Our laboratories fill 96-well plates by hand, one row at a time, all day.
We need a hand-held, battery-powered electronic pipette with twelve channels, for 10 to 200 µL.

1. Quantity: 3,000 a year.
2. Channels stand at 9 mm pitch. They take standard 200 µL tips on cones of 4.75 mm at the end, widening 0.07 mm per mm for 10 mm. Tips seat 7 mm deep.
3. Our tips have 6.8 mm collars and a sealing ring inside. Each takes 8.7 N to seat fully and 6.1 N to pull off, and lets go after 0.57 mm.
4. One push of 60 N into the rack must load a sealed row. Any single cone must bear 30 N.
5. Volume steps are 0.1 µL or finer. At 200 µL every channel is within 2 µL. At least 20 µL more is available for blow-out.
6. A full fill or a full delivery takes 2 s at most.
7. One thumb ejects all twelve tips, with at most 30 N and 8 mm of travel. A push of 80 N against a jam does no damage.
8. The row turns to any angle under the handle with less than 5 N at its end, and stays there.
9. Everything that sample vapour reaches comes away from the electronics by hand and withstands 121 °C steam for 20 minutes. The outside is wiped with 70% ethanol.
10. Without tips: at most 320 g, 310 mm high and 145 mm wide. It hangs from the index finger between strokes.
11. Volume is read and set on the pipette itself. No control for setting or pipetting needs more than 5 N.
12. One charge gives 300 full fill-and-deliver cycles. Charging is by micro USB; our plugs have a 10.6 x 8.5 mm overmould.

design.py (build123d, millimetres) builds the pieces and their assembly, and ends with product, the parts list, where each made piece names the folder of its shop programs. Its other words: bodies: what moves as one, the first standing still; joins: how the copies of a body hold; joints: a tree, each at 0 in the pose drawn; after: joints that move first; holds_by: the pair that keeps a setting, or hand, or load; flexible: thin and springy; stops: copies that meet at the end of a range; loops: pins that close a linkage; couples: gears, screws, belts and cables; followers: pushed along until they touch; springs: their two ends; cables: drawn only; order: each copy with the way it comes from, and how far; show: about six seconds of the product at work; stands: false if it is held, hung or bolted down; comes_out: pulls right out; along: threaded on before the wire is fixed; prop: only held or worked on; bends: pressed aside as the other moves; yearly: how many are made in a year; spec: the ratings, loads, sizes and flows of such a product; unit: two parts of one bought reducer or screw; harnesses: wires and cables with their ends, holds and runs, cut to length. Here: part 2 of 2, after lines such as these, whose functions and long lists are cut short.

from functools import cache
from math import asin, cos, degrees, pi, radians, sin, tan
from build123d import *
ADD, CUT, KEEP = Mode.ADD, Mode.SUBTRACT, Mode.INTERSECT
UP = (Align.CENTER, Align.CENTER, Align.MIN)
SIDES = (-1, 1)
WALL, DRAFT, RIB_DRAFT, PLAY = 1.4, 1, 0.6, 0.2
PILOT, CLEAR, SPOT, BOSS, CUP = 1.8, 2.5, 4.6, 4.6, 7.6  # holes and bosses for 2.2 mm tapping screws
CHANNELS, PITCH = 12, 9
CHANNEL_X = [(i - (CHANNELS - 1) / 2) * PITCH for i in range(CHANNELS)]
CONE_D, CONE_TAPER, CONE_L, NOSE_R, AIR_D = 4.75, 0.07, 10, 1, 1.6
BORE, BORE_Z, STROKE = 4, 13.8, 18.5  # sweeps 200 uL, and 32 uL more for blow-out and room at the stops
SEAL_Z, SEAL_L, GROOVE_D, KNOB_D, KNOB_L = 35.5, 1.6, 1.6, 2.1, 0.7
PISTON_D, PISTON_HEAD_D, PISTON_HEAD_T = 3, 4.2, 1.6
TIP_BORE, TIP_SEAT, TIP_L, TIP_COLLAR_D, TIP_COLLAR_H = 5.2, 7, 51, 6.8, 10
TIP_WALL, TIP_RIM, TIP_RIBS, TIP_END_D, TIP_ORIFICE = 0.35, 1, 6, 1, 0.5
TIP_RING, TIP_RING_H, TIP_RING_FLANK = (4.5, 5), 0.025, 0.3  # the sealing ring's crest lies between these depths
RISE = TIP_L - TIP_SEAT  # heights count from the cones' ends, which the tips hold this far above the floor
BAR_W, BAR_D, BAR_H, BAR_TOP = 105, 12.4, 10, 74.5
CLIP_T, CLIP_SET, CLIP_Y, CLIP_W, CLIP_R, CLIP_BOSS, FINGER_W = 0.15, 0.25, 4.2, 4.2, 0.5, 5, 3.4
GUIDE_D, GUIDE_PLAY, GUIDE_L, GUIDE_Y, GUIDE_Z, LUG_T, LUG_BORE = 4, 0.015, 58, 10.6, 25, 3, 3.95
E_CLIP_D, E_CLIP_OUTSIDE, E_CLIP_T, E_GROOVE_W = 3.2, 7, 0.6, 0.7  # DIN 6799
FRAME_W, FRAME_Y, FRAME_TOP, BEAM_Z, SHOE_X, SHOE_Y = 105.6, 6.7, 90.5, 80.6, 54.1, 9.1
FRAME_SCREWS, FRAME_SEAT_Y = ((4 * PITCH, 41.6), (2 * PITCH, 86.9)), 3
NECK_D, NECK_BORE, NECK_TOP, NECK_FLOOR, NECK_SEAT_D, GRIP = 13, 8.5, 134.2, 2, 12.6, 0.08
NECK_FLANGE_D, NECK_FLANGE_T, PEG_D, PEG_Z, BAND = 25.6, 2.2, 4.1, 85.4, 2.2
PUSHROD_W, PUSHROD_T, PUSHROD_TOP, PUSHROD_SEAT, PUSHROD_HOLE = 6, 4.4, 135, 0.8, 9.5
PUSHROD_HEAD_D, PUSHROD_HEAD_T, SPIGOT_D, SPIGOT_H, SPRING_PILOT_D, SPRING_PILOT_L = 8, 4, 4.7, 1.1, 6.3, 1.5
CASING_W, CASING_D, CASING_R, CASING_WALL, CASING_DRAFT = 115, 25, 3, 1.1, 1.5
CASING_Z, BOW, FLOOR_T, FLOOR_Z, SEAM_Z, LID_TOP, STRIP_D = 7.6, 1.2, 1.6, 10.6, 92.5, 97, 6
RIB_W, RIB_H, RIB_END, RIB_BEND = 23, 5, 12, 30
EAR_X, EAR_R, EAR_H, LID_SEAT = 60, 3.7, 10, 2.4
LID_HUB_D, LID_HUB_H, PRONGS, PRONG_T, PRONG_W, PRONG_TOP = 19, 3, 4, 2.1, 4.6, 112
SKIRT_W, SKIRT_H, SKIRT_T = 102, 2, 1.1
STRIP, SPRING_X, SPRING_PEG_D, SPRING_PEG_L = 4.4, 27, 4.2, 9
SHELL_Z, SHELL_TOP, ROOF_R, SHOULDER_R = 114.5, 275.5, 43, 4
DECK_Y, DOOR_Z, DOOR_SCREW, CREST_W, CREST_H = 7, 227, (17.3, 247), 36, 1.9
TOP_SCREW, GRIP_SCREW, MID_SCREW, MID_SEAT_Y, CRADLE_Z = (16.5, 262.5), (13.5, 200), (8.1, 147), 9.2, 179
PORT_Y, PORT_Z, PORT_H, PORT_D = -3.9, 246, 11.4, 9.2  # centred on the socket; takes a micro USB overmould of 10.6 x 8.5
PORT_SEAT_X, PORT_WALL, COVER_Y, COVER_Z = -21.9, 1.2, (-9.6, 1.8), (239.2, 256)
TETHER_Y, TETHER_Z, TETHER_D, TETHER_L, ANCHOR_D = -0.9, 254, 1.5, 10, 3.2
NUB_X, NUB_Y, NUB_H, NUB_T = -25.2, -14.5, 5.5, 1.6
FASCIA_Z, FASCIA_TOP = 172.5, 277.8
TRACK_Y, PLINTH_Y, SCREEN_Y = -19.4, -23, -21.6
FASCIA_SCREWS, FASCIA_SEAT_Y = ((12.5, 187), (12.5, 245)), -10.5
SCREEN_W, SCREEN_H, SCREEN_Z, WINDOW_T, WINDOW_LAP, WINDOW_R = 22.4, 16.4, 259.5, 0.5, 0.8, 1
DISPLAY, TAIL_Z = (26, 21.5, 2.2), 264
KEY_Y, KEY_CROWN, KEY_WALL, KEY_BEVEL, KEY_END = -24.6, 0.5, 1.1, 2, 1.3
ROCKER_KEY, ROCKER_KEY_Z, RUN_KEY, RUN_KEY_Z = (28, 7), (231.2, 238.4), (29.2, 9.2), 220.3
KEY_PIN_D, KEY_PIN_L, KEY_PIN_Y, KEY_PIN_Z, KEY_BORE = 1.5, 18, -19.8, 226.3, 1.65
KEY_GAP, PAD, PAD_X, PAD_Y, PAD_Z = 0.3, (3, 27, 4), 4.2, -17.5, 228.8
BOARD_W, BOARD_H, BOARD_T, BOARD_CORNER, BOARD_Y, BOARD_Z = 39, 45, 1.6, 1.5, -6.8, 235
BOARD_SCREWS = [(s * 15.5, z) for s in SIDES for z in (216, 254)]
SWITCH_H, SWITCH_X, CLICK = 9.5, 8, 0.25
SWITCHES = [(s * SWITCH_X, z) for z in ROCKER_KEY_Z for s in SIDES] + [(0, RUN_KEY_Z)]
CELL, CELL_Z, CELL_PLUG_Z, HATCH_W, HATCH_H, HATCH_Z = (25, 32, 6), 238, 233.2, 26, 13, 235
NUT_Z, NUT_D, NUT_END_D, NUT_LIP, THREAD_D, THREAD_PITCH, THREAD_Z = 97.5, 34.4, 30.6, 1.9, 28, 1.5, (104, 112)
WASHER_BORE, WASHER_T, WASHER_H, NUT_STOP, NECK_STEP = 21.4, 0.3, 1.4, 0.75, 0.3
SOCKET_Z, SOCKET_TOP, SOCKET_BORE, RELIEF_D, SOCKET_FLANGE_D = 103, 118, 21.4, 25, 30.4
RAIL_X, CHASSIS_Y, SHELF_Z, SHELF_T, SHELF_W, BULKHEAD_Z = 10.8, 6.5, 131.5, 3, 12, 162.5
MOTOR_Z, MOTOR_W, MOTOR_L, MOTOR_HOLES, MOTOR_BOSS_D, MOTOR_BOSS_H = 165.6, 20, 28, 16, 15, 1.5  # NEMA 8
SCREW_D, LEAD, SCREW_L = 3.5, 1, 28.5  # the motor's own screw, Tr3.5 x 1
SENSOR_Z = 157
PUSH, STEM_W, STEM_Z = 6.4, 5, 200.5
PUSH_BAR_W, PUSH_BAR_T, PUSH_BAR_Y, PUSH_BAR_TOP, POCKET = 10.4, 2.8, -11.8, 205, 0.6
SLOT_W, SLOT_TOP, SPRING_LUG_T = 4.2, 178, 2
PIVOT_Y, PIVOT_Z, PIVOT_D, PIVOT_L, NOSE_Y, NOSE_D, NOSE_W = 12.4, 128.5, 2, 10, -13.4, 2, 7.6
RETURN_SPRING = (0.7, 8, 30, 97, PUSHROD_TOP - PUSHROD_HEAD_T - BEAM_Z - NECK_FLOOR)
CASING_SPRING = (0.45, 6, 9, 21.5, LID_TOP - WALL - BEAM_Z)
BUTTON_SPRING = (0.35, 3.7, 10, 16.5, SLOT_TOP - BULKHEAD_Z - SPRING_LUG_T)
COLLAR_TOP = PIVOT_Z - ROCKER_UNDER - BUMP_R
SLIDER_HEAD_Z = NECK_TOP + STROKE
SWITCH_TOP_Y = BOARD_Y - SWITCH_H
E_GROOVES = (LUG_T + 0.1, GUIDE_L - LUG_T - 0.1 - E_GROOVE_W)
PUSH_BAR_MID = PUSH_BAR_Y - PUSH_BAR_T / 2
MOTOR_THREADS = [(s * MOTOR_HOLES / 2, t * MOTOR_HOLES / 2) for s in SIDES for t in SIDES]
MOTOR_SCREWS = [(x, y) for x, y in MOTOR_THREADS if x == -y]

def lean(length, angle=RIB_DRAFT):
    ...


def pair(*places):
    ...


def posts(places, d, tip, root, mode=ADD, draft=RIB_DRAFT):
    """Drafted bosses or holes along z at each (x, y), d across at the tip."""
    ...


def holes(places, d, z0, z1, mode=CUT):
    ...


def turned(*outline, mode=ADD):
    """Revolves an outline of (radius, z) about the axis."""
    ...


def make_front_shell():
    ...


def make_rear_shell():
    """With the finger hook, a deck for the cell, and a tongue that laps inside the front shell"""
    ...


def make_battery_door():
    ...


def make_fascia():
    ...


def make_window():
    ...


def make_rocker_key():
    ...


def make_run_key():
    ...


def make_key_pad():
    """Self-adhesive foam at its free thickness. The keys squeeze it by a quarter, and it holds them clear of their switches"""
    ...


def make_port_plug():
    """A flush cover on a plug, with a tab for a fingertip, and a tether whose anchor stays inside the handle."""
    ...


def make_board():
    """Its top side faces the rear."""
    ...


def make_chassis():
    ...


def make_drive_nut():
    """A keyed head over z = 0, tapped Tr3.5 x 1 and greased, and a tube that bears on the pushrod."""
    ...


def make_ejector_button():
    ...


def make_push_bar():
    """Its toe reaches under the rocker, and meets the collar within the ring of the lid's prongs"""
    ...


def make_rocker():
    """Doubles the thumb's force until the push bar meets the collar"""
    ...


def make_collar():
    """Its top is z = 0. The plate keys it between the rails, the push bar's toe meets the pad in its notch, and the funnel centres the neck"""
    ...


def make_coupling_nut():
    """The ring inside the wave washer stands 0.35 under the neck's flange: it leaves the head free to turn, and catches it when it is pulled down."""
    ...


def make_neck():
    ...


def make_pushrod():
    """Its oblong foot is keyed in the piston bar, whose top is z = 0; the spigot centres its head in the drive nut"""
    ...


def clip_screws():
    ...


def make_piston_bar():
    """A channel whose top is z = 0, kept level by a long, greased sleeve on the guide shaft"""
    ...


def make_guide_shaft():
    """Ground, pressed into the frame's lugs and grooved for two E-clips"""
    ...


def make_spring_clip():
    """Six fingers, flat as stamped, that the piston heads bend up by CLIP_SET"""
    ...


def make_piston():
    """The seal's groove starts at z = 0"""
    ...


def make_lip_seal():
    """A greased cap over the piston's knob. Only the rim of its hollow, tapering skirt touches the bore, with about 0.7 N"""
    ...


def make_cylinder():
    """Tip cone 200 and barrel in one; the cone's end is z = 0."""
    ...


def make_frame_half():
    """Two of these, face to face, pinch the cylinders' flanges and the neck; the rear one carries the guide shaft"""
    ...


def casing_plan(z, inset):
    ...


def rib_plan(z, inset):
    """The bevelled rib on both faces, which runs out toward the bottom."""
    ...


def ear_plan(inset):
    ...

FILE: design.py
def casing_body(inset=0):
    radius = (CASING_W / 2) ** 2 / (2 * BOW)  # the bowed underside strips the middle tips first
    with BuildPart() as ears:
        extrude(ear_plan(inset), EAR_H - inset, dir=(0, 0, -1), taper=3)
        if not inset:
            fillet(ears.faces().sort_by(Axis.Z)[0].edges(), 3)
    with BuildPart() as body:
        loft([casing_plan(z, inset) for z in (CASING_Z - 1, SEAM_Z)], ruled=True)
        with Locations((0, 0, CASING_Z + inset * FLOOR_T / CASING_WALL + radius)):
            Cylinder(radius, 2 * CASING_D, rotation=(90, 0, 0), mode=KEEP)
        if not inset:
            fillet(body.faces().sort_by(Axis.Z)[0].edges(), 0.8)
        loft([rib_plan(z, inset) for z in (RIB_BEND, SEAM_Z)], ruled=True)
        loft([rib_plan(z, inset) for z in (RIB_END - 0.5, (RIB_END + RIB_BEND) / 2, RIB_BEND)])
        add(ears.part)
    return body.part


def make_casing():
    with BuildPart() as casing:
        add(casing_body())
        add(casing_body(CASING_WALL), mode=CUT)
        posts([(x, s * 5.5) for x, _ in pair((4 * PITCH, 0)) for s in SIDES], 2.4, FLOOR_Z, CASING_Z + FLOOR_T)  # stop against the frame
        holes([(x, 0) for x in CHANNEL_X], STRIP_D, CASING_Z - 1, FLOOR_Z)
        posts(pair((EAR_X, 0)), PILOT - 0.1, SEAM_Z - EAR_H + 1.5, SEAM_Z, CUT)
    return casing.part


def lid_plans(inset):
    return casing_plan(SEAM_Z, inset), rib_plan(SEAM_Z, inset), ear_plan(inset)


def make_lid():
    """Its skirt holds the casing's long walls in line. The collar stands on its prongs at any angle of the head."""
    with BuildPart() as skirt:
        for inset, draft, mode in ((CASING_WALL + PLAY, -DRAFT, ADD), (CASING_WALL + PLAY + SKIRT_T, DRAFT, CUT)):
            for plan in lid_plans(inset)[:2]:
                extrude(Pos(0, 0, -SKIRT_H) * plan, LID_TOP - 1 - SEAM_Z + SKIRT_H, dir=(0, 0, 1), taper=draft, mode=mode)
        Box(SKIRT_W, 2 * CASING_D, 2 * LID_TOP, mode=KEEP)
    with BuildPart() as lid:
        for plan in lid_plans(0):
            extrude(plan, LID_TOP - SEAM_Z, dir=(0, 0, 1), taper=DRAFT)
        chamfer(lid.faces().sort_by(Axis.Z)[-1].edges(), 0.5)
        for plan in lid_plans(WALL):
            extrude(plan, LID_TOP - WALL - SEAM_Z, dir=(0, 0, 1), mode=CUT)
        add(skirt.part)
        holes([(0, 0)], LID_HUB_D, LID_TOP, LID_TOP + LID_HUB_H, ADD)  # spreads the prongs' load
        with BuildSketch(Plane.XY.offset(LID_TOP + LID_HUB_H)):
            with PolarLocations(LID_HUB_D / 2, PRONGS):
                Rectangle(2 * PRONG_T, PRONG_W)
            Circle(LID_HUB_D / 2, mode=KEEP)
        extrude(amount=PRONG_TOP - LID_TOP - LID_HUB_H, taper=RIB_DRAFT)
        posts(pair((SPRING_X, 0)), SPRING_PEG_D, LID_TOP - WALL - SPRING_PEG_L, LID_TOP - WALL)  # keep the springs seated while the frame is open
        posts([(0, 0)], NECK_D + 2 * PLAY, LID_TOP + LID_HUB_H, SEAM_Z, CUT)
        holes(pair((EAR_X, 0)), SPOT, SEAM_Z + LID_SEAT, LID_TOP)
        holes(pair((EAR_X, 0)), CLEAR, SEAM_Z, LID_TOP)
    return lid.part


def make_spring(wire, outer, coils, free, fitted):
    with BuildPart() as spring:
        Cylinder(outer / 2, fitted, align=UP)
        holes([(0, 0)], outer - 2 * wire, 0, fitted)
    return spring.part


def make_return_spring():
    return make_spring(*RETURN_SPRING)


def make_casing_spring():
    return make_spring(*CASING_SPRING)


def make_button_spring():
    return make_spring(*BUTTON_SPRING)


# ---------------------------------------------------------------- bought parts

def make_tapping_screw(length):
    with BuildPart() as screw:
        turned((0, -length), (0.2, -length), (1.1, 1.76 - length), (1.1, 0), (2.1, 0), (2.1, 1.06), (1.4, 1.83), (0, 1.83))
        with Locations((0, 0, 1.83)):
            Box(2, 0.5, 2, mode=CUT)
            Box(0.5, 2, 2, mode=CUT)
    return screw.part


def make_motor_screw():
    with BuildPart() as screw:
        turned((0, -5), (0.75, -5), (1, -4.76), (1, 0), (1.9, 0), (1.9, 1.8), (1.75, 2), (0, 2))
        with BuildSketch(Plane.XY.offset(2)):
            RegularPolygon(0.75, 6, major_radius=False)
        extrude(amount=-1.1, mode=CUT)
    return screw.part


def make_dowel(d, length):
    with BuildPart() as pin:
        Cylinder(d / 2, length, align=UP)
        chamfer(pin.edges().filter_by(GeomType.CIRCLE), d / 10)
    return pin.part


def make_grooved_pin():
    with BuildPart() as pin:
        add(make_dowel(PIVOT_D, PIVOT_L))
        with Locations((0, 0, 0.3)), PolarLocations(PIVOT_D / 2 - 0.1, 3):  # ridges
            Cone(0.17, 0.11, PIVOT_L / 2, align=UP)
    return pin.part


def make_e_clip():
    """Open toward -y."""
    with BuildPart() as clip:
        with BuildSketch():
            Circle(E_CLIP_OUTSIDE / 2)
            Circle(E_CLIP_D / 2, mode=CUT)
            Rectangle(E_CLIP_D - 0.36, E_CLIP_OUTSIDE, align=(Align.CENTER, Align.MAX), mode=CUT)
        extrude(amount=E_CLIP_T)
    return clip.part


def make_wave_washer():
    """Squeezed from 3.2 to its working height; its crests stand 0.2 into the neck"""
    wave = (WASHER_H + 0.2 - WASHER_T) / 2
    rims = [Edge.make_spline([(d / 2 * cos(k * pi / 18), d / 2 * sin(k * pi / 18), wave + wave * cos(k * pi / 6)) for k in range(36)], periodic=True)
            for d in (WASHER_BORE, NECK_FLANGE_D)]
    with BuildPart() as washer:
        extrude(Face.make_surface_from_curves(*rims), amount=WASHER_T, dir=(0, 0, 1))
    return washer.part


def make_motor():
    with BuildPart() as motor:
        Box(MOTOR_W, MOTOR_W, MOTOR_L, align=UP)
        chamfer(motor.edges().filter_by(Axis.Z), 2)
        holes([(0, 0)], MOTOR_BOSS_D, -MOTOR_BOSS_H, 0, ADD)
        holes([(0, 0)], SCREW_D + 0.1, -MOTOR_BOSS_H, 5)
        holes(MOTOR_THREADS, 2, 0, 2.5)
    return motor.part


def make_motor_shaft():
    """The lead screw, whose thrust the motor's own bearings take."""
    with BuildPart() as shaft:
        holes([(0, 0)], SCREW_D, -SCREW_L, 4.9, ADD)
        chamfer(shaft.edges().sort_by(Axis.Z)[0], LEAD / 2)
    return shaft.part


def make_sensor():
    """Looks along -z, beside its mounting ear."""
    with BuildPart() as sensor:
        Box(7, 6, 4, align=UP)
        with Locations((-MID_SCREW[0] / 2 - 1.5, 0)):
            Box(MID_SCREW[0] + 3, 6, WALL, align=UP)
        holes([(-MID_SCREW[0], 0)], CLEAR, 0, WALL)
    return sensor.part


def make_switch_body():
    with BuildPart() as body:
        Box(6, 6, 3.5, align=UP)
        with Locations((0, 2.25), (0, -2.25)):
            Box(9, 0.7, 0.3, align=UP)
        holes([(0, 0)], 3.7, 2.2, 3.5)
    return body.part


def make_switch_button():
    with BuildPart() as button:
        holes([(0, 0)], 3.5, 2.7, SWITCH_H, ADD)
    return button.part


def make_display():
    with BuildPart() as display:
        Box(*DISPLAY, align=UP)
    return display.part


def make_cell():
    with BuildPart() as cell:
        Box(*CELL, align=(Align.CENTER, Align.MIN, Align.MIN))
        fillet(cell.edges().filter_by(Axis.Y), 1.8)
    return cell.part


def make_tip():
    """Tip 200 with a thin, ribbed collar whose top is z = 0. The crest of its sealing ring lies on the standard's taper"""
    def bore(depth, more=TIP_RING_H):
        return (TIP_BORE - CONE_TAPER * depth) / 2 + more, -depth

    (upper, lower), collar, skin = TIP_RING, TIP_COLLAR_D / 2, TIP_RING_H + TIP_WALL
    with BuildPart() as tip:
        turned((0, 0), (collar, 0), (collar, -TIP_RIM), bore(TIP_RIM, skin), bore(TIP_COLLAR_H, skin), (TIP_END_D / 2, -TIP_L), (0, -TIP_L))
        with PolarLocations(0, TIP_RIBS):
            Box(collar - 0.1, TIP_WALL, TIP_COLLAR_H, align=(Align.MIN, Align.CENTER, Align.MAX))
        turned((0, 0), bore(0), bore(upper - TIP_RING_FLANK), bore(upper, 0), bore(lower, 0), bore(lower + TIP_RING_FLANK), bore(TIP_COLLAR_H),
               (TIP_ORIFICE / 2, -TIP_L), (0, -TIP_L), mode=CUT)
    return tip.part


def to_rear(x, y, z):
    """Places a piece with its z toward the rear and its y upward."""
    return Plane((x, y, z), x_dir=(-1, 0, 0), z_dir=(0, 1, 0)).location


def to_front(x, y, z):
    return Plane((x, y, z), x_dir=(1, 0, 0), z_dir=(0, -1, 0)).location


if __name__ == "__main__":
    short, medium, long = (make_tapping_screw(length) for length in (6.5, 9.5, 16))
    cylinder, piston, seal, frame, clip = make_cylinder(), make_piston(), make_lip_seal(), make_frame_half(), make_spring_clip()
    rocker_key, switch, switch_button, motor_screw = make_rocker_key(), make_switch_body(), make_switch_button(), make_motor_screw()
    casing_spring, pad, e_clip, tip = make_casing_spring(), make_key_pad(), make_e_clip(), make_tip()
    clip_z = BAR_TOP + PISTON_HEAD_T - CLIP_SET
    assembly = Compound(children=[
        Location() * make_front_shell(),  # Front shell-1
        Location() * make_rear_shell(),  # Rear shell-1
        Location() * make_battery_door(),  # Battery door-1
        Location() * make_fascia(),  # Fascia-1
        to_front(0, SCREEN_Y + WINDOW_T, SCREEN_Z) * make_window(),  # Window-1
        to_rear(0, SCREEN_Y + WALL, SCREEN_Z) * make_display(),  # Display-1
        *[Pos(0, 0, z) * rocker_key for z in ROCKER_KEY_Z],  # Rocker key
        Pos(0, KEY_PIN_Y, KEY_PIN_Z) * make_dowel(KEY_PIN_D, KEY_PIN_L),  # Key pin-1
        Pos(0, 0, RUN_KEY_Z) * make_run_key(),  # Run key-1
        *[to_front(s * PAD_X, PAD_Y, PAD_Z) * pad for s in SIDES],  # Key pad
        Location() * make_port_plug(),  # Port plug-1
        to_rear(0, BOARD_Y, BOARD_Z) * make_board(),  # Board-1
        *[to_front(x, BOARD_Y, z) * switch for x, z in SWITCHES],  # Switch body
        *[to_front(x, BOARD_Y, z) * switch_button for x, z in SWITCHES],  # Switch button
        to_rear(0, DECK_Y, CELL_Z) * make_cell(),  # Cell-1
        *[to_rear(x, FASCIA_SEAT_Y, z) * short for x, z in pair(*FASCIA_SCREWS)],  # Fascia screw
        *[to_rear(x, BOARD_Y + BOARD_T, z) * short for x, z in BOARD_SCREWS],  # Board screw
        *[to_rear(x, 2, z) * medium for x, z in pair(TOP_SCREW)],  # Top screw
        *[to_rear(x, 2, z) * medium for x, z in pair(GRIP_SCREW)],  # Grip screw
        *[to_rear(x, MID_SEAT_Y, z) * long for x, z in pair(MID_SCREW)],  # Chassis screw
        *[to_rear(x, DECK_Y + WALL, z) * short for x, z in pair(DOOR_SCREW)],  # Door screw
        Location() * make_chassis(),  # Chassis-1
        Pos(0, 0, MOTOR_Z) * make_motor(),  # Motor-1
        Pos(0, 0, MOTOR_Z) * make_motor_shaft(),  # Motor shaft-1
        *[Location((x, y, BULKHEAD_Z + lean(y)), (180, 0, 0)) * motor_screw for x, y in MOTOR_SCREWS],  # Motor screw
        Pos(0, 0, SLIDER_HEAD_Z) * make_drive_nut(),  # Drive nut-1
        to_rear(0, CHASSIS_Y, SENSOR_Z) * make_sensor(),  # Home sensor-1
        to_rear(MID_SCREW[0], CHASSIS_Y + WALL, SENSOR_Z) * short,  # Sensor screw-1
        Location() * make_ejector_button(),  # Ejector button-1
        Location() * make_push_bar(),  # Push bar-1
        to_rear(0, PUSH_BAR_Y - POCKET, STEM_Z) * medium,  # Button screw-1
        Pos(0, PUSH_BAR_MID - PLAY, BULKHEAD_Z + SPRING_LUG_T) * make_button_spring(),  # Button spring-1
        Pos(0, 0, PIVOT_Z) * make_rocker(),  # Rocker-1
        Location((-PIVOT_L / 2, PIVOT_Y, PIVOT_Z), (0, 90, 0)) * make_grooved_pin(),  # Rocker pin-1
        Pos(0, 0, COLLAR_TOP) * make_collar(),  # Collar-1
        Location() * make_coupling_nut(),  # Coupling nut-1
        Pos(0, 0, NUT_Z + NUT_LIP) * make_wave_washer(),  # Wave washer-1
        Location() * make_neck(),  # Neck-1
        *[Rot(0, 0, turn) * frame for turn in (0, 180)],  # Frame half
        *[place * medium for x, z in FRAME_SCREWS for place in (to_rear(-x, FRAME_SEAT_Y, z), to_front(x, -FRAME_SEAT_Y, z))],  # Frame screw
        Pos(0, GUIDE_Y, GUIDE_Z) * make_guide_shaft(),  # Guide shaft-1
        *[Pos(0, GUIDE_Y, GUIDE_Z + z + (E_GROOVE_W - E_CLIP_T) / 2) * e_clip for z in E_GROOVES],  # E-clip
        *[Pos(x, 0, 0) * cylinder for x in CHANNEL_X],  # Cylinder
        *[Pos(x, 0, SEAL_Z) * piston for x in CHANNEL_X],  # Piston
        *[Pos(x, 0, SEAL_Z) * seal for x in CHANNEL_X],  # Lip seal
        Pos(0, 0, BAR_TOP) * make_piston_bar(),  # Piston bar-1
        *[Location((0, 0, clip_z), (0, 0, turn)) * clip for turn in (180, 0)],  # Spring clip
        *[Pos(x, y, clip_z + CLIP_T) * short for x, y in clip_screws()],  # Clip screw
        Pos(0, 0, BAR_TOP) * make_pushrod(),  # Pushrod-1
        Location((0, 0, BAR_TOP - 2), (180, 0, 0)) * medium,  # Pushrod screw-1
        Pos(0, 0, BEAM_Z + NECK_FLOOR) * make_return_spring(),  # Return spring-1
        Location() * make_casing(),  # Casing-1
        Location() * make_lid(),  # Lid-1
        *[Pos(s * EAR_X, 0, SEAM_Z + LID_SEAT) * medium for s in SIDES],  # Lid screw
        *[Pos(s * SPRING_X, 0, BEAM_Z) * casing_spring for s in SIDES],  # Casing spring
        *[Pos(x, 0, TIP_SEAT) * tip for x in CHANNEL_X],  # Tip
    ])
    for child in assembly.children:
        child.move(Pos(0, 0, RISE))


def point(x, y, z):
    """A place on the pipette, in the product's frame."""
    return [x, y, z + RISE]


def copies(name, count):
    return [f"{name}-{i + 1}" for i in range(count)]


def made(name, material, finish, **more):
    return {name: {"folder": name.lower().replace(" ", "_"), "material": material, "finish": finish, **more}}


def put(names, way, travel):
    return {"put": [names] if isinstance(names, str) else names, "from": way, "travel": travel}


def slide(name, on, at, axis, travel, **more):
    return {"name": name, "type": "slide", "on": on, "moves": name, "at": point(*at), "axis": axis, "range": [0, travel], **more}


def hinge(name, on, at, axis, **more):
    return {"name": name, "type": "hinge", "on": on, "moves": name, "at": point(*at), "axis": axis, **more}


def thread(male, d, pitch, z0, z1):
    return [{"male": male, "d": d, "pitch": pitch, "from": [0, 0, z0], "to": [0, 0, z1]}]


def leads(name, unit, at, out, socket, wires, amps, way, **more):
    """A bought unit's own leads, plugged into the board; wires gives each net's colour."""
    return {"name": name, "ends": {"unit": {"on": unit, "by": "lead", "at": point(*at), "out": out, "row": ABOVE if out == LEFT else LEFT, "pitch": 1}, "plug": {"board": "Board-1", "ref": socket}},
            "runs": [["unit", *way, "plug"]],
            "wires": [[net, f"unit.{i + 1}", f"plug.{i + 1}", f"AWG28 {colour}", amps] for i, (net, colour) in enumerate(wires.items())], **more}


def act(name, joint, end, grip, at, by, curve):
    return {"act": name, "joint": joint, "from": curve[0][0], "to": end, "grip": grip, "at": point(*at), "hold": "Rear shell-1", "by": by, "curve": curve, "source": "worked"}


def key_feel(key):
    """What resists a key: the dome of its switch, and both foam pads."""
    return ["bought snap dome", *[[pad, key] for pad in copies("Key pad", 2)]]


def tip_fits(channels):
    return [[f"Tip-{n}", f"Cylinder-{n}"] for n in channels]


ABOVE, BELOW, FRONT, REAR, LEFT = [0, 0, 1], [0, 0, -1], [0, -1, 0], [0, 1, 0], [-1, 0, 0]
WHITE, CREAM, YELLOW, BLACK, AMBER = "#f4f2f0 plastic", "#e6e3d6 plastic", "#f2b200 plastic", "#141c1e plastic", "#c08a30 plastic"
STEPPER = "NEMA 8 lead screw stepper motor 20 x 28, screw Tr3.5 x 1 x 28.5, 45 N, 0.16 A, 46 ohm, 12 mH, 0.014 N m, 50 g, with leads"
TACT = "tactile switch 6 x 6 x 9.5, surface mount, 2.6 N"
TURNS, UNDO = round(STROKE / LEAD * 360), round((SHELL_Z - THREAD_Z[0]) / THREAD_PITCH * 360)
KEY_TRAVEL = KEY_GAP + CLICK
ROCK = round(degrees(KEY_TRAVEL / SWITCH_X), 1)
SWING = degrees(asin(PUSH / (PIVOT_Y - NOSE_Y)))
ROCKING = [[0, 0], [2.1, 0.1], [3.3, 1.9], [3.6, 1.2], [ROCK, 2.1]]
PRESSED_BY = ["Rocker key-1", "Rocker key-1", "Rocker key-2", "Rocker key-2", "Run key-1"]
TIP_PAIRS = {f"tips {i + 1}": (i + 1, CHANNELS - i) for i in range(CHANNELS // 2)}  # the bowed floor meets the tips two at a time

product = {
    "name": "Electronic 12-channel pipette, 10-200 uL",
    "yearly": 3000,
    "stands": False,
    "pieces": {
        **made("Front shell", "PC", WHITE), **made("Rear shell", "PC", WHITE), **made("Battery door", "PC", WHITE),
        **made("Fascia", "PC", BLACK), **made("Window", "PC", "clear"),
        **made("Rocker key", "PC", "#4c4e52 plastic"), **made("Run key", "PC", YELLOW), **made("Key pad", "foam", "black rubber"),
        **made("Port plug", "silicone", "#e4e2dc rubber"),
        **made("Board", "FR4", "green"), **made("Chassis", "PA6-GF30", BLACK, threads=thread(True, THREAD_D, THREAD_PITCH, *THREAD_Z)),
        **made("Drive nut", "acetal (POM)", WHITE, threads=thread(False, SCREW_D, LEAD, 0, BULKHEAD_Z - SLIDER_HEAD_Z)),
        **made("Ejector button", "acetal (POM)", YELLOW), **made("Push bar", "PA6-GF30", BLACK), **made("Rocker", "PA6-GF30", BLACK),
        **made("Collar", "acetal (POM)", WHITE), **made("Coupling nut", "PPSU", WHITE, threads=thread(False, THREAD_D, THREAD_PITCH, SOCKET_Z, SHELL_Z)),
        **made("Neck", "PEI", CREAM), **made("Frame half", "PP-GF30", "grey plastic"), **made("Pushrod", "PEI", AMBER),
        **made("Piston bar", "PEI", AMBER), **made("Guide shaft", "stainless steel 303", "stainless steel"),
        **made("Spring clip", "stainless spring steel 301", "stainless steel", flexible=True),
        **made("Piston", "PEI", AMBER), **made("Lip seal", "rubber EPDM", "black rubber"), **made("Cylinder", "PP medical", BLACK),
        **made("Casing", "PP-GF30", CREAM), **made("Lid", "PP-GF30", CREAM),
        **made("Return spring", "stainless steel 304", "stainless steel"), **made("Casing spring", "stainless steel 304", "stainless steel"),
        **made("Button spring", "stainless steel 304", "stainless steel"),
        "Motor": {"bought": STEPPER, "material": "steel", "finish": "black paint", "grams": 48,
                  "threads": [{"male": False, "d": 2, "pitch": 0.4, "from": [x, y, 0], "to": [x, y, 2.5]} for x, y in MOTOR_THREADS]},
        "Motor shaft": {"bought": STEPPER, "material": "stainless steel 303", "finish": "stainless steel", "grams": 2, "threads": thread(True, SCREW_D, LEAD, -SCREW_L, -MOTOR_BOSS_H)},
        "Display": {"bought": "1.1 inch colour TFT display, SPI, 3.3 V 0.06 W, with 8-way flex tail", "material": "glass", "finish": "#5578b4 plastic", "grams": 2.5},
        "Cell": {"bought": "lithium polymer pouch cell 602530, 3.7 V, 450 mAh, 1 A, with protection board, thermistor and leads", "material": "foil pouch, lithium polymer", "finish": "aluminium", "grams": 9},
        "Home sensor": {"bought": "reflective photosensor with mounting ear and leads, 3.3 V 10 mA", "material": "PC", "finish": "black plastic", "grams": 0.5},
        "Switch body": {"bought": TACT, "material": "pa6", "finish": "black plastic", "grams": 0.25},
        "Switch button": {"bought": TACT, "material": "pom", "finish": "grey plastic", "grams": 0.09},
        "Wave washer": {"bought": "wave spring washer for bearing 6000, 25.6 x 21.4 x 0.3, 40 N", "material": "stainless spring steel 301", "finish": "bright steel", "grams": 0.4, "flexible": True},
        "Tip": {"bought": f"pipette tip 200 uL, {TIP_L} long", "material": "PP medical", "finish": "clear", "grams": 0.2, "prop": True},
        "E-clip": {"bought": f"DIN6799 {E_CLIP_D}", "finish": "stainless steel"}, "Key pin": {"bought": f"ISO2338 {KEY_PIN_D}x{KEY_PIN_L}"},
        "Rocker pin": {"bought": f"grooved pin {PIVOT_D} x {PIVOT_L}, half-length grooves, ISO 8745", "material": "stainless steel 303", "finish": "stainless steel", "grams": 0.25},
        "Motor screw": {"bought": "ISO4762 M2x5"}, "Chassis screw": {"bought": "TAPPING 2.2x16", "finish": "stainless steel"},
        **{f"{name} screw": {"bought": "TAPPING 2.2x6.5", "finish": "stainless steel"} for name in ("Fascia", "Board", "Door", "Sensor", "Clip")},
        **{f"{name} screw": {"bought": "TAPPING 2.2x9.5", "finish": "stainless steel"} for name in ("Top", "Grip", "Button", "Frame", "Pushrod", "Lid")},
    },
    "bodies": {
        "handle": ["Front shell-1"],
        "motor": ["Motor shaft-1"],
        "drive nut": ["Drive nut-1"], "coupling nut": ["Coupling nut-1", "Wave washer-1"],
        "head": ["Neck-1", *copies("Frame half", 2), *copies("Frame screw", 4), "Guide shaft-1", *copies("E-clip", 2), *copies("Cylinder", CHANNELS),
                 *copies("Casing spring", 2)],
        "pistons": ["Piston bar-1", *copies("Piston", CHANNELS), *copies("Lip seal", CHANNELS), *copies("Spring clip", 2),
                    *copies("Clip screw", 6), "Pushrod-1", "Pushrod screw-1", "Return spring-1"],
        "ejector": ["Ejector button-1", "Push bar-1", "Button screw-1"],
        "rocker": ["Rocker-1"], "collar": ["Collar-1"],
        "casing": ["Casing-1", "Lid-1", *copies("Lid screw", 2)],
        "volume key": ["Rocker key-1"], "menu key": ["Rocker key-2"], "run key": ["Run key-1"], "port plug": ["Port plug-1"],
        **{f"switch {i + 1}": [name] for i, name in enumerate(copies("Switch button", 5))},
        **{name: [f"Tip-{n}" for n in channels] for name, channels in TIP_PAIRS.items()},
    },
    "joins": [
        ["Window-1", "Fascia-1", "glue"], ["Display-1", "Fascia-1", "glue"], ["Cell-1", "Rear shell-1", "glue"],  # double-sided tape
        *[[name, "Front shell-1", "glue"] for name in copies("Key pad", 2)],
        *[[name, "Motor-1", "glue"] for name in copies("Motor screw", 2)],  # thread lock
        *[[name, "Board-1", "solder"] for name in copies("Switch body", 5)],
        ["Rocker pin-1", "Chassis-1", "press"], ["Guide shaft-1", "Frame half-1", "press"],
    ],
    "joints": [
        hinge("motor", "handle", [0, 0, MOTOR_Z], ABOVE, range=[0, TURNS]),
        slide("drive nut", "handle", [0, 0, SLIDER_HEAD_Z], BELOW, STROKE),
        {"name": "coupling nut", "type": "screw", "on": "handle", "moves": "coupling nut", "at": point(0, 0, SHELL_Z), "axis": BELOW, "pitch": THREAD_PITCH,
         "range": [0, UNDO], "comes_out": True, "holds_by": ["Coupling nut-1", "Chassis-1"]},
        hinge("head", "coupling nut", [0, 0, SOCKET_Z], ABOVE, holds_by=["Wave washer-1", "Neck-1"]),
        slide("pistons", "head", [0, 0, BAR_TOP], BELOW, STROKE),
        slide("ejector", "handle", [0, PUSH_BAR_MID, STEM_Z], BELOW, PUSH),
        hinge("rocker", "handle", [0, PIVOT_Y, PIVOT_Z], [1, 0, 0], range=[0, SWING]),
        slide("collar", "handle", [0, 0, COLLAR_TOP], BELOW, STRIP),
        slide("casing", "head", [0, 0, LID_TOP], BELOW, STRIP),
        *[hinge(name, "handle", [0, KEY_PIN_Y, z], ABOVE, range=[-ROCK, ROCK]) for name, z in zip(("volume key", "menu key"), ROCKER_KEY_Z)],
        slide("run key", "handle", [0, KEY_Y, RUN_KEY_Z], REAR, KEY_TRAVEL),
        slide("port plug", "handle", [PORT_SEAT_X, TETHER_Y, TETHER_Z], LEFT, TETHER_L, holds_by=["Port plug-1", "Front shell-1"]),
        *[slide(f"switch {i + 1}", "handle", [x, SWITCH_TOP_Y, z], REAR, CLICK) for i, (x, z) in enumerate(SWITCHES)],
        *[slide(name, "head", [CHANNEL_X[n - 1], 0, TIP_SEAT], BELOW, TIP_SEAT, loose=True, holds_by=[f"Tip-{n}", f"Cylinder-{n}"]) for name, (n, _) in TIP_PAIRS.items()],
    ],
    "stops": [
        {"joint": "drive nut", "at": 0, "between": ["Drive nut-1", "Chassis-1"]},
        {"joint": "drive nut", "at": STROKE, "between": ["Drive nut-1", "Neck-1"]},
        {"joint": "ejector", "at": 0, "between": ["Push bar-1", "Chassis-1"]},
        *[{"joint": "port plug", "at": at, "between": ["Port plug-1", "Front shell-1"]} for at in (0, TETHER_L)],
        {"joint": "collar", "at": STRIP, "between": ["Collar-1", "Chassis-1"]},
        {"joint": "casing", "at": 0, "between": ["Casing-1", "Frame half-1"]},
        {"joint": "run key", "at": 0, "between": ["Run key-1", "Fascia-1"]},
    ],
    "loops": [{"between": ["ejector", "rocker"], "type": "slot", "at": point(0, NOSE_Y, PIVOT_Z), "axis": [1, 0, 0], "along": REAR}],
    "couples": [{"follows": "drive nut", "drive": "motor", "ratio": LEAD / 360, "between": ["Drive nut-1", "Motor shaft-1"]}],
    "followers": [
        {"joint": "pistons", "between": ["Pushrod-1", "Drive nut-1"], "toward": -1},
        {"joint": "collar", "between": ["Collar-1", "Rocker-1", "Push bar-1"], "toward": -1},
        {"joint": "casing", "between": ["Lid-1", "Collar-1"], "toward": -1},
        *[{"joint": f"switch {i + 1}", "between": [f"Switch button-{i + 1}", key], "toward": -1} for i, key in enumerate(PRESSED_BY)],
        *[{"joint": name, "between": [f"Tip-{n}", "Casing-1"], "toward": -1} for name, (n, _) in TIP_PAIRS.items()],
    ],
    "bends": [[pad, key] for pad in copies("Key pad", 2) for key in (*copies("Rocker key", 2), "Run key-1")],
    "springs": [
        {"copy": "Return spring-1", "from": ["head", point(0, 0, BEAM_Z + NECK_FLOOR)], "to": ["pistons", point(0, 0, PUSHROD_TOP - PUSHROD_HEAD_T)]},
        {"copy": "Button spring-1", "from": ["handle", point(0, PUSH_BAR_MID - PLAY, BULKHEAD_Z + SPRING_LUG_T)], "to": ["ejector", point(0, PUSH_BAR_MID - PLAY, SLOT_TOP)]},
        *[{"copy": f"Casing spring-{i + 1}", "from": ["head", point(s * SPRING_X, 0, BEAM_Z)], "to": ["casing", point(s * SPRING_X, 0, LID_TOP - WALL)]} for i, s in enumerate(SIDES)],
    ],
    "order": [
        {"group": "bar", "steps": [
            {"put": ["Piston bar-1"]}, put(copies("Piston", CHANNELS), ABOVE, 46), put(copies("Spring clip", 2), ABOVE, 5), put(copies("Clip screw", 6), ABOVE, 9)]},
        {"group": "plunger", "steps": [
            {"put": ["Neck-1"]}, put("Wave washer-1", BELOW, 22), put("Coupling nut-1", BELOW, 36), put("Lid-1", BELOW, 34),
            put("Return spring-1", ABOVE, 54), put("Pushrod-1", ABOVE, 62), put(copies("Casing spring", 2), BELOW, 12),
            put("@bar", BELOW, 10), put("Pushrod screw-1", BELOW, 52), put(copies("Lip seal", CHANNELS), BELOW, 5), put(copies("Cylinder", CHANNELS), BELOW, 8)]},
        {"group": "head", "steps": [  # the rear half lies open as a tray, and holds bar and springs before the front half goes on
            {"put": ["Frame half-1"]}, put("@plunger", FRONT, 34), put("Guide shaft-1", BELOW, 85), put(copies("E-clip", 2), REAR, 8), put("Frame half-2", FRONT, 20),
            put(["Frame screw-1", "Frame screw-3"], REAR, 18), put(["Frame screw-2", "Frame screw-4"], FRONT, 18),
            put("Casing-1", BELOW, 95), put(copies("Lid screw", 2), ABOVE, 14)]},
        {"group": "drive", "steps": [
            {"put": ["Chassis-1"]}, put("Drive nut-1", FRONT, 22), put(["Motor-1", "Motor shaft-1"], ABOVE, 30),
            *[{"put": [name], "path": [[0, 0, -7], [0, y, 0]]} for name, (_, y) in zip(copies("Motor screw", 2), MOTOR_SCREWS)],
            put("Home sensor-1", REAR, 10), put("Sensor screw-1", REAR, 10),
            {"put": ["Collar-1"], "path": [[0, 0, 6.3], [0, -30, 0]]}, put("Rocker-1", FRONT, 32), put("Rocker pin-1", LEFT, 22),
            put("Push bar-1", FRONT, 10), put("Button spring-1", FRONT, 6)]},
        {"group": "keys", "steps": [{"put": ["Key pin-1"]}, put("Rocker key-1", BELOW, 10), put("Rocker key-2", ABOVE, 11)]},
        {"group": "fascia", "steps": [
            {"put": ["Fascia-1"]}, put("Window-1", FRONT, 5), put("Display-1", REAR, 22), put("@keys", REAR, 26), put("Run key-1", REAR, 26)]},
        {"group": "board", "steps": [{"put": ["Board-1"]}, put(copies("Switch body", 5) + copies("Switch button", 5), FRONT, 5)]},
        {"put": ["Front shell-1"]}, put(copies("Key pad", 2), FRONT, 5), put("@fascia", FRONT, 22), put(copies("Fascia screw", 4), REAR, 20),
        put("@board", REAR, 18), put(copies("Board screw", 4), REAR, 14), put("@drive", REAR, 32), put("Ejector button-1", FRONT, 12), put("Button screw-1", REAR, 24),
        put("Port plug-1", REAR, 14), put("Rear shell-1", REAR, 22), put(copies("Top screw", 2) + copies("Grip screw", 2) + copies("Chassis screw", 2), REAR, 26),
        put("Cell-1", REAR, 12), put("Battery door-1", REAR, 14), put(copies("Door screw", 2), REAR, 16), put("@head", BELOW, 36),
        put(copies("Tip", CHANNELS), BELOW, 10),
    ],
    "harnesses": [
        {"name": "Display tail", "after": "Board screw-4",
         "ends": {"unit": {"on": "Display-1", "by": "lead", "at": point(0, SCREEN_Y + WALL + DISPLAY[2], TAIL_Z), "out": REAR, "row": LEFT, "pitch": 0.5},
                  "plug": {"board": "Board-1", "ref": "J4", "out": ABOVE}},
         "runs": [["unit", 21, point(0, -9, TAIL_Z), point(0, -4.2, 259), "plug"]],
         "cables": [{"kind": "FFC 8-way 0.5 pitch", "from": "unit", "to": "plug", "amps": 0.02}]},
        leads("Motor leads", "Motor-1", [-4, MOTOR_W / 2, MOTOR_Z + MOTOR_L - 4], REAR, "J2", {"B1": "red", "B2": "blue", "A2": "green", "A1": "black"}, 0.16,
              [36, point(-4, 13.5, 196), point(-4, 9, 213)], after="@drive"),
        leads("Sensor leads", "Home sensor-1", [-3.5, CHASSIS_Y + 2.5, SENSOR_Z], LEFT, "J3", {"VSW": "red", "HOME": "yellow", "GND": "black"}, 0.01,
              [31, point(-8, 11.5, BULKHEAD_Z), "tape", 46, point(6, 11, 210)], after="@drive",
              holds={"tape": {"by": "tape", "on": "Motor-1", "at": point(4, MOTOR_W / 2 + 1, CRADLE_Z), "along": ABOVE}}),
        leads("Cell leads", "Cell-1", [8, DECK_Y + CELL[2] / 2, CELL_Z], BELOW, "BT1", {"CELL": "red", "GND": "black", "NTC": "white"}, 0.85,
              [32, point(9, 12, 231), point(0, 12, 231)], after="Chassis screw-2"),
    ],

    "spec": {
        "size": [2 * (EAR_X + EAR_R), None, FASCIA_TOP], "grams": 280, "volts": 3.7, "watts": 3,
        "mates": [["Cylinder-1", "tip cone 200"], ["Cylinder-1", "pitch 9"]],
        "wetted": ["Cylinder-1", "Lip seal-1"], "meets": ["water", "ethanol", "autoclave"], "range_c": [15, 121],  # only the head is autoclaved
        "work": [{"drive": "motor", "by": "motor", "out": "pistons", "travel": STROKE, "newtons": 6, "rated": 11},  # seals at breakaway; N mm at 700 rpm, from 15 V chopped at 0.16 A
                 {"drive": "ejector", "by": "finger", "out": "casing", "travel": STRIP, "newtons": 34}],
        "flows": [{"of": "air", "bar": 0.05, "in": point(CHANNEL_X[0], 0, 1), "out": point(CHANNEL_X[0], 0, SEAL_Z - 5), "bore": 1.5}],
        "loads": [{"on": "Cylinder-6", "newtons": 30, "way": ABOVE, "at": point(CHANNEL_X[5], 0, 0)}, {"on": "Cylinder-1", "newtons": 30, "way": ABOVE, "at": point(CHANNEL_X[0], 0, 0)},
                  {"joint": "ejector", "newtons": 80}],
        "acts": [
            {"act": "lift", "mate": "bench", "grip": "Front shell-1", "at": point(0, 0, 178), "by": ["weight"], "curve": [[0, 0], [1, 2.8], [100, 2.8]], "source": "worked"},
            act("key press, menu", "menu key", ROCK, "Rocker key-2", [12, KEY_Y + 0.7, ROCKER_KEY_Z[1]], key_feel("Rocker key-2"), ROCKING),
            act("key press, volume", "volume key", ROCK, "Rocker key-1", [12, KEY_Y + 0.7, ROCKER_KEY_Z[0]], key_feel("Rocker key-1"), ROCKING),
            act("turn the head", "head", 90, "Casing-1", [EAR_X, -4.5, SEAM_Z - 4], [["Wave washer-1", "Neck-1"], ["Neck-1", "Chassis-1"]], [[0, 0], [1, 160], [3, 130], [90, 130]]),
            act("tip on", "tips 1", 0, "Tip-1", [CHANNEL_X[0], 0, 0], tip_fits(TIP_PAIRS["tips 1"]), [[TIP_SEAT, 0], [0.57, 0], [0, 17]]),  # each of the six pairs
            act("key press, run", "run key", KEY_TRAVEL, "Run key-1", [0, KEY_Y, RUN_KEY_Z], key_feel("Run key-1"),
                [[0, 0.4], [KEY_GAP, 0.5], [0.46, 3.1], [0.51, 2.1], [KEY_TRAVEL, 3.3]]),
            act("tip eject", "ejector", PUSH, "Ejector button-1", [0, -25, 203.5], ["Button spring-1", "Casing spring-1", "Casing spring-2", *tip_fits(range(1, CHANNELS + 1))],
                [[0, 2.7], [1.2, 3.3], [1.3, 15], [1.5, 19], [1.8, 21], [2.15, 13], [2.2, 18], [2.7, 9], [2.75, 14], [3.3, 8], [3.9, 4.7], [4, 7.3], [PUSH, 9.5]]),
            act("pull the port plug", "port plug", TETHER_L, "Port plug-1", [NUB_X + NUB_T, NUB_Y + 0.5, PORT_Z], [["Port plug-1", "Front shell-1"]],
                [[0, 0], [0.2, 3], [PORT_WALL, 0.5], [2, 0], [TETHER_L, 0]]),
            act("unscrew the head", "coupling nut", UNDO, "Coupling nut-1", [0, -16.5, 108], [["Coupling nut-1", "Chassis-1"], ["Neck-1", "Chassis-1"]],
                [[0, 0], [2, 700], [20, 200], [430, 20], [UNDO, 20]]),
        ],
    },
    "show": [
        {"light": True, "seconds": 0.3}, {"move": {"volume key": ROCK}, "seconds": 0.3}, {"move": {"volume key": 0, "run key": KEY_TRAVEL}, "seconds": 0.3},
        {"move": {"run key": 0, "motor": TURNS}, "seconds": 1.6}, {"move": {"motor": 0}, "seconds": 1.6},
        {"move": {"head": 60}, "seconds": 0.6}, {"move": {"head": 0}, "seconds": 0.6},
        {"move": {"ejector": PUSH}, "seconds": 0.8},
    ],
}
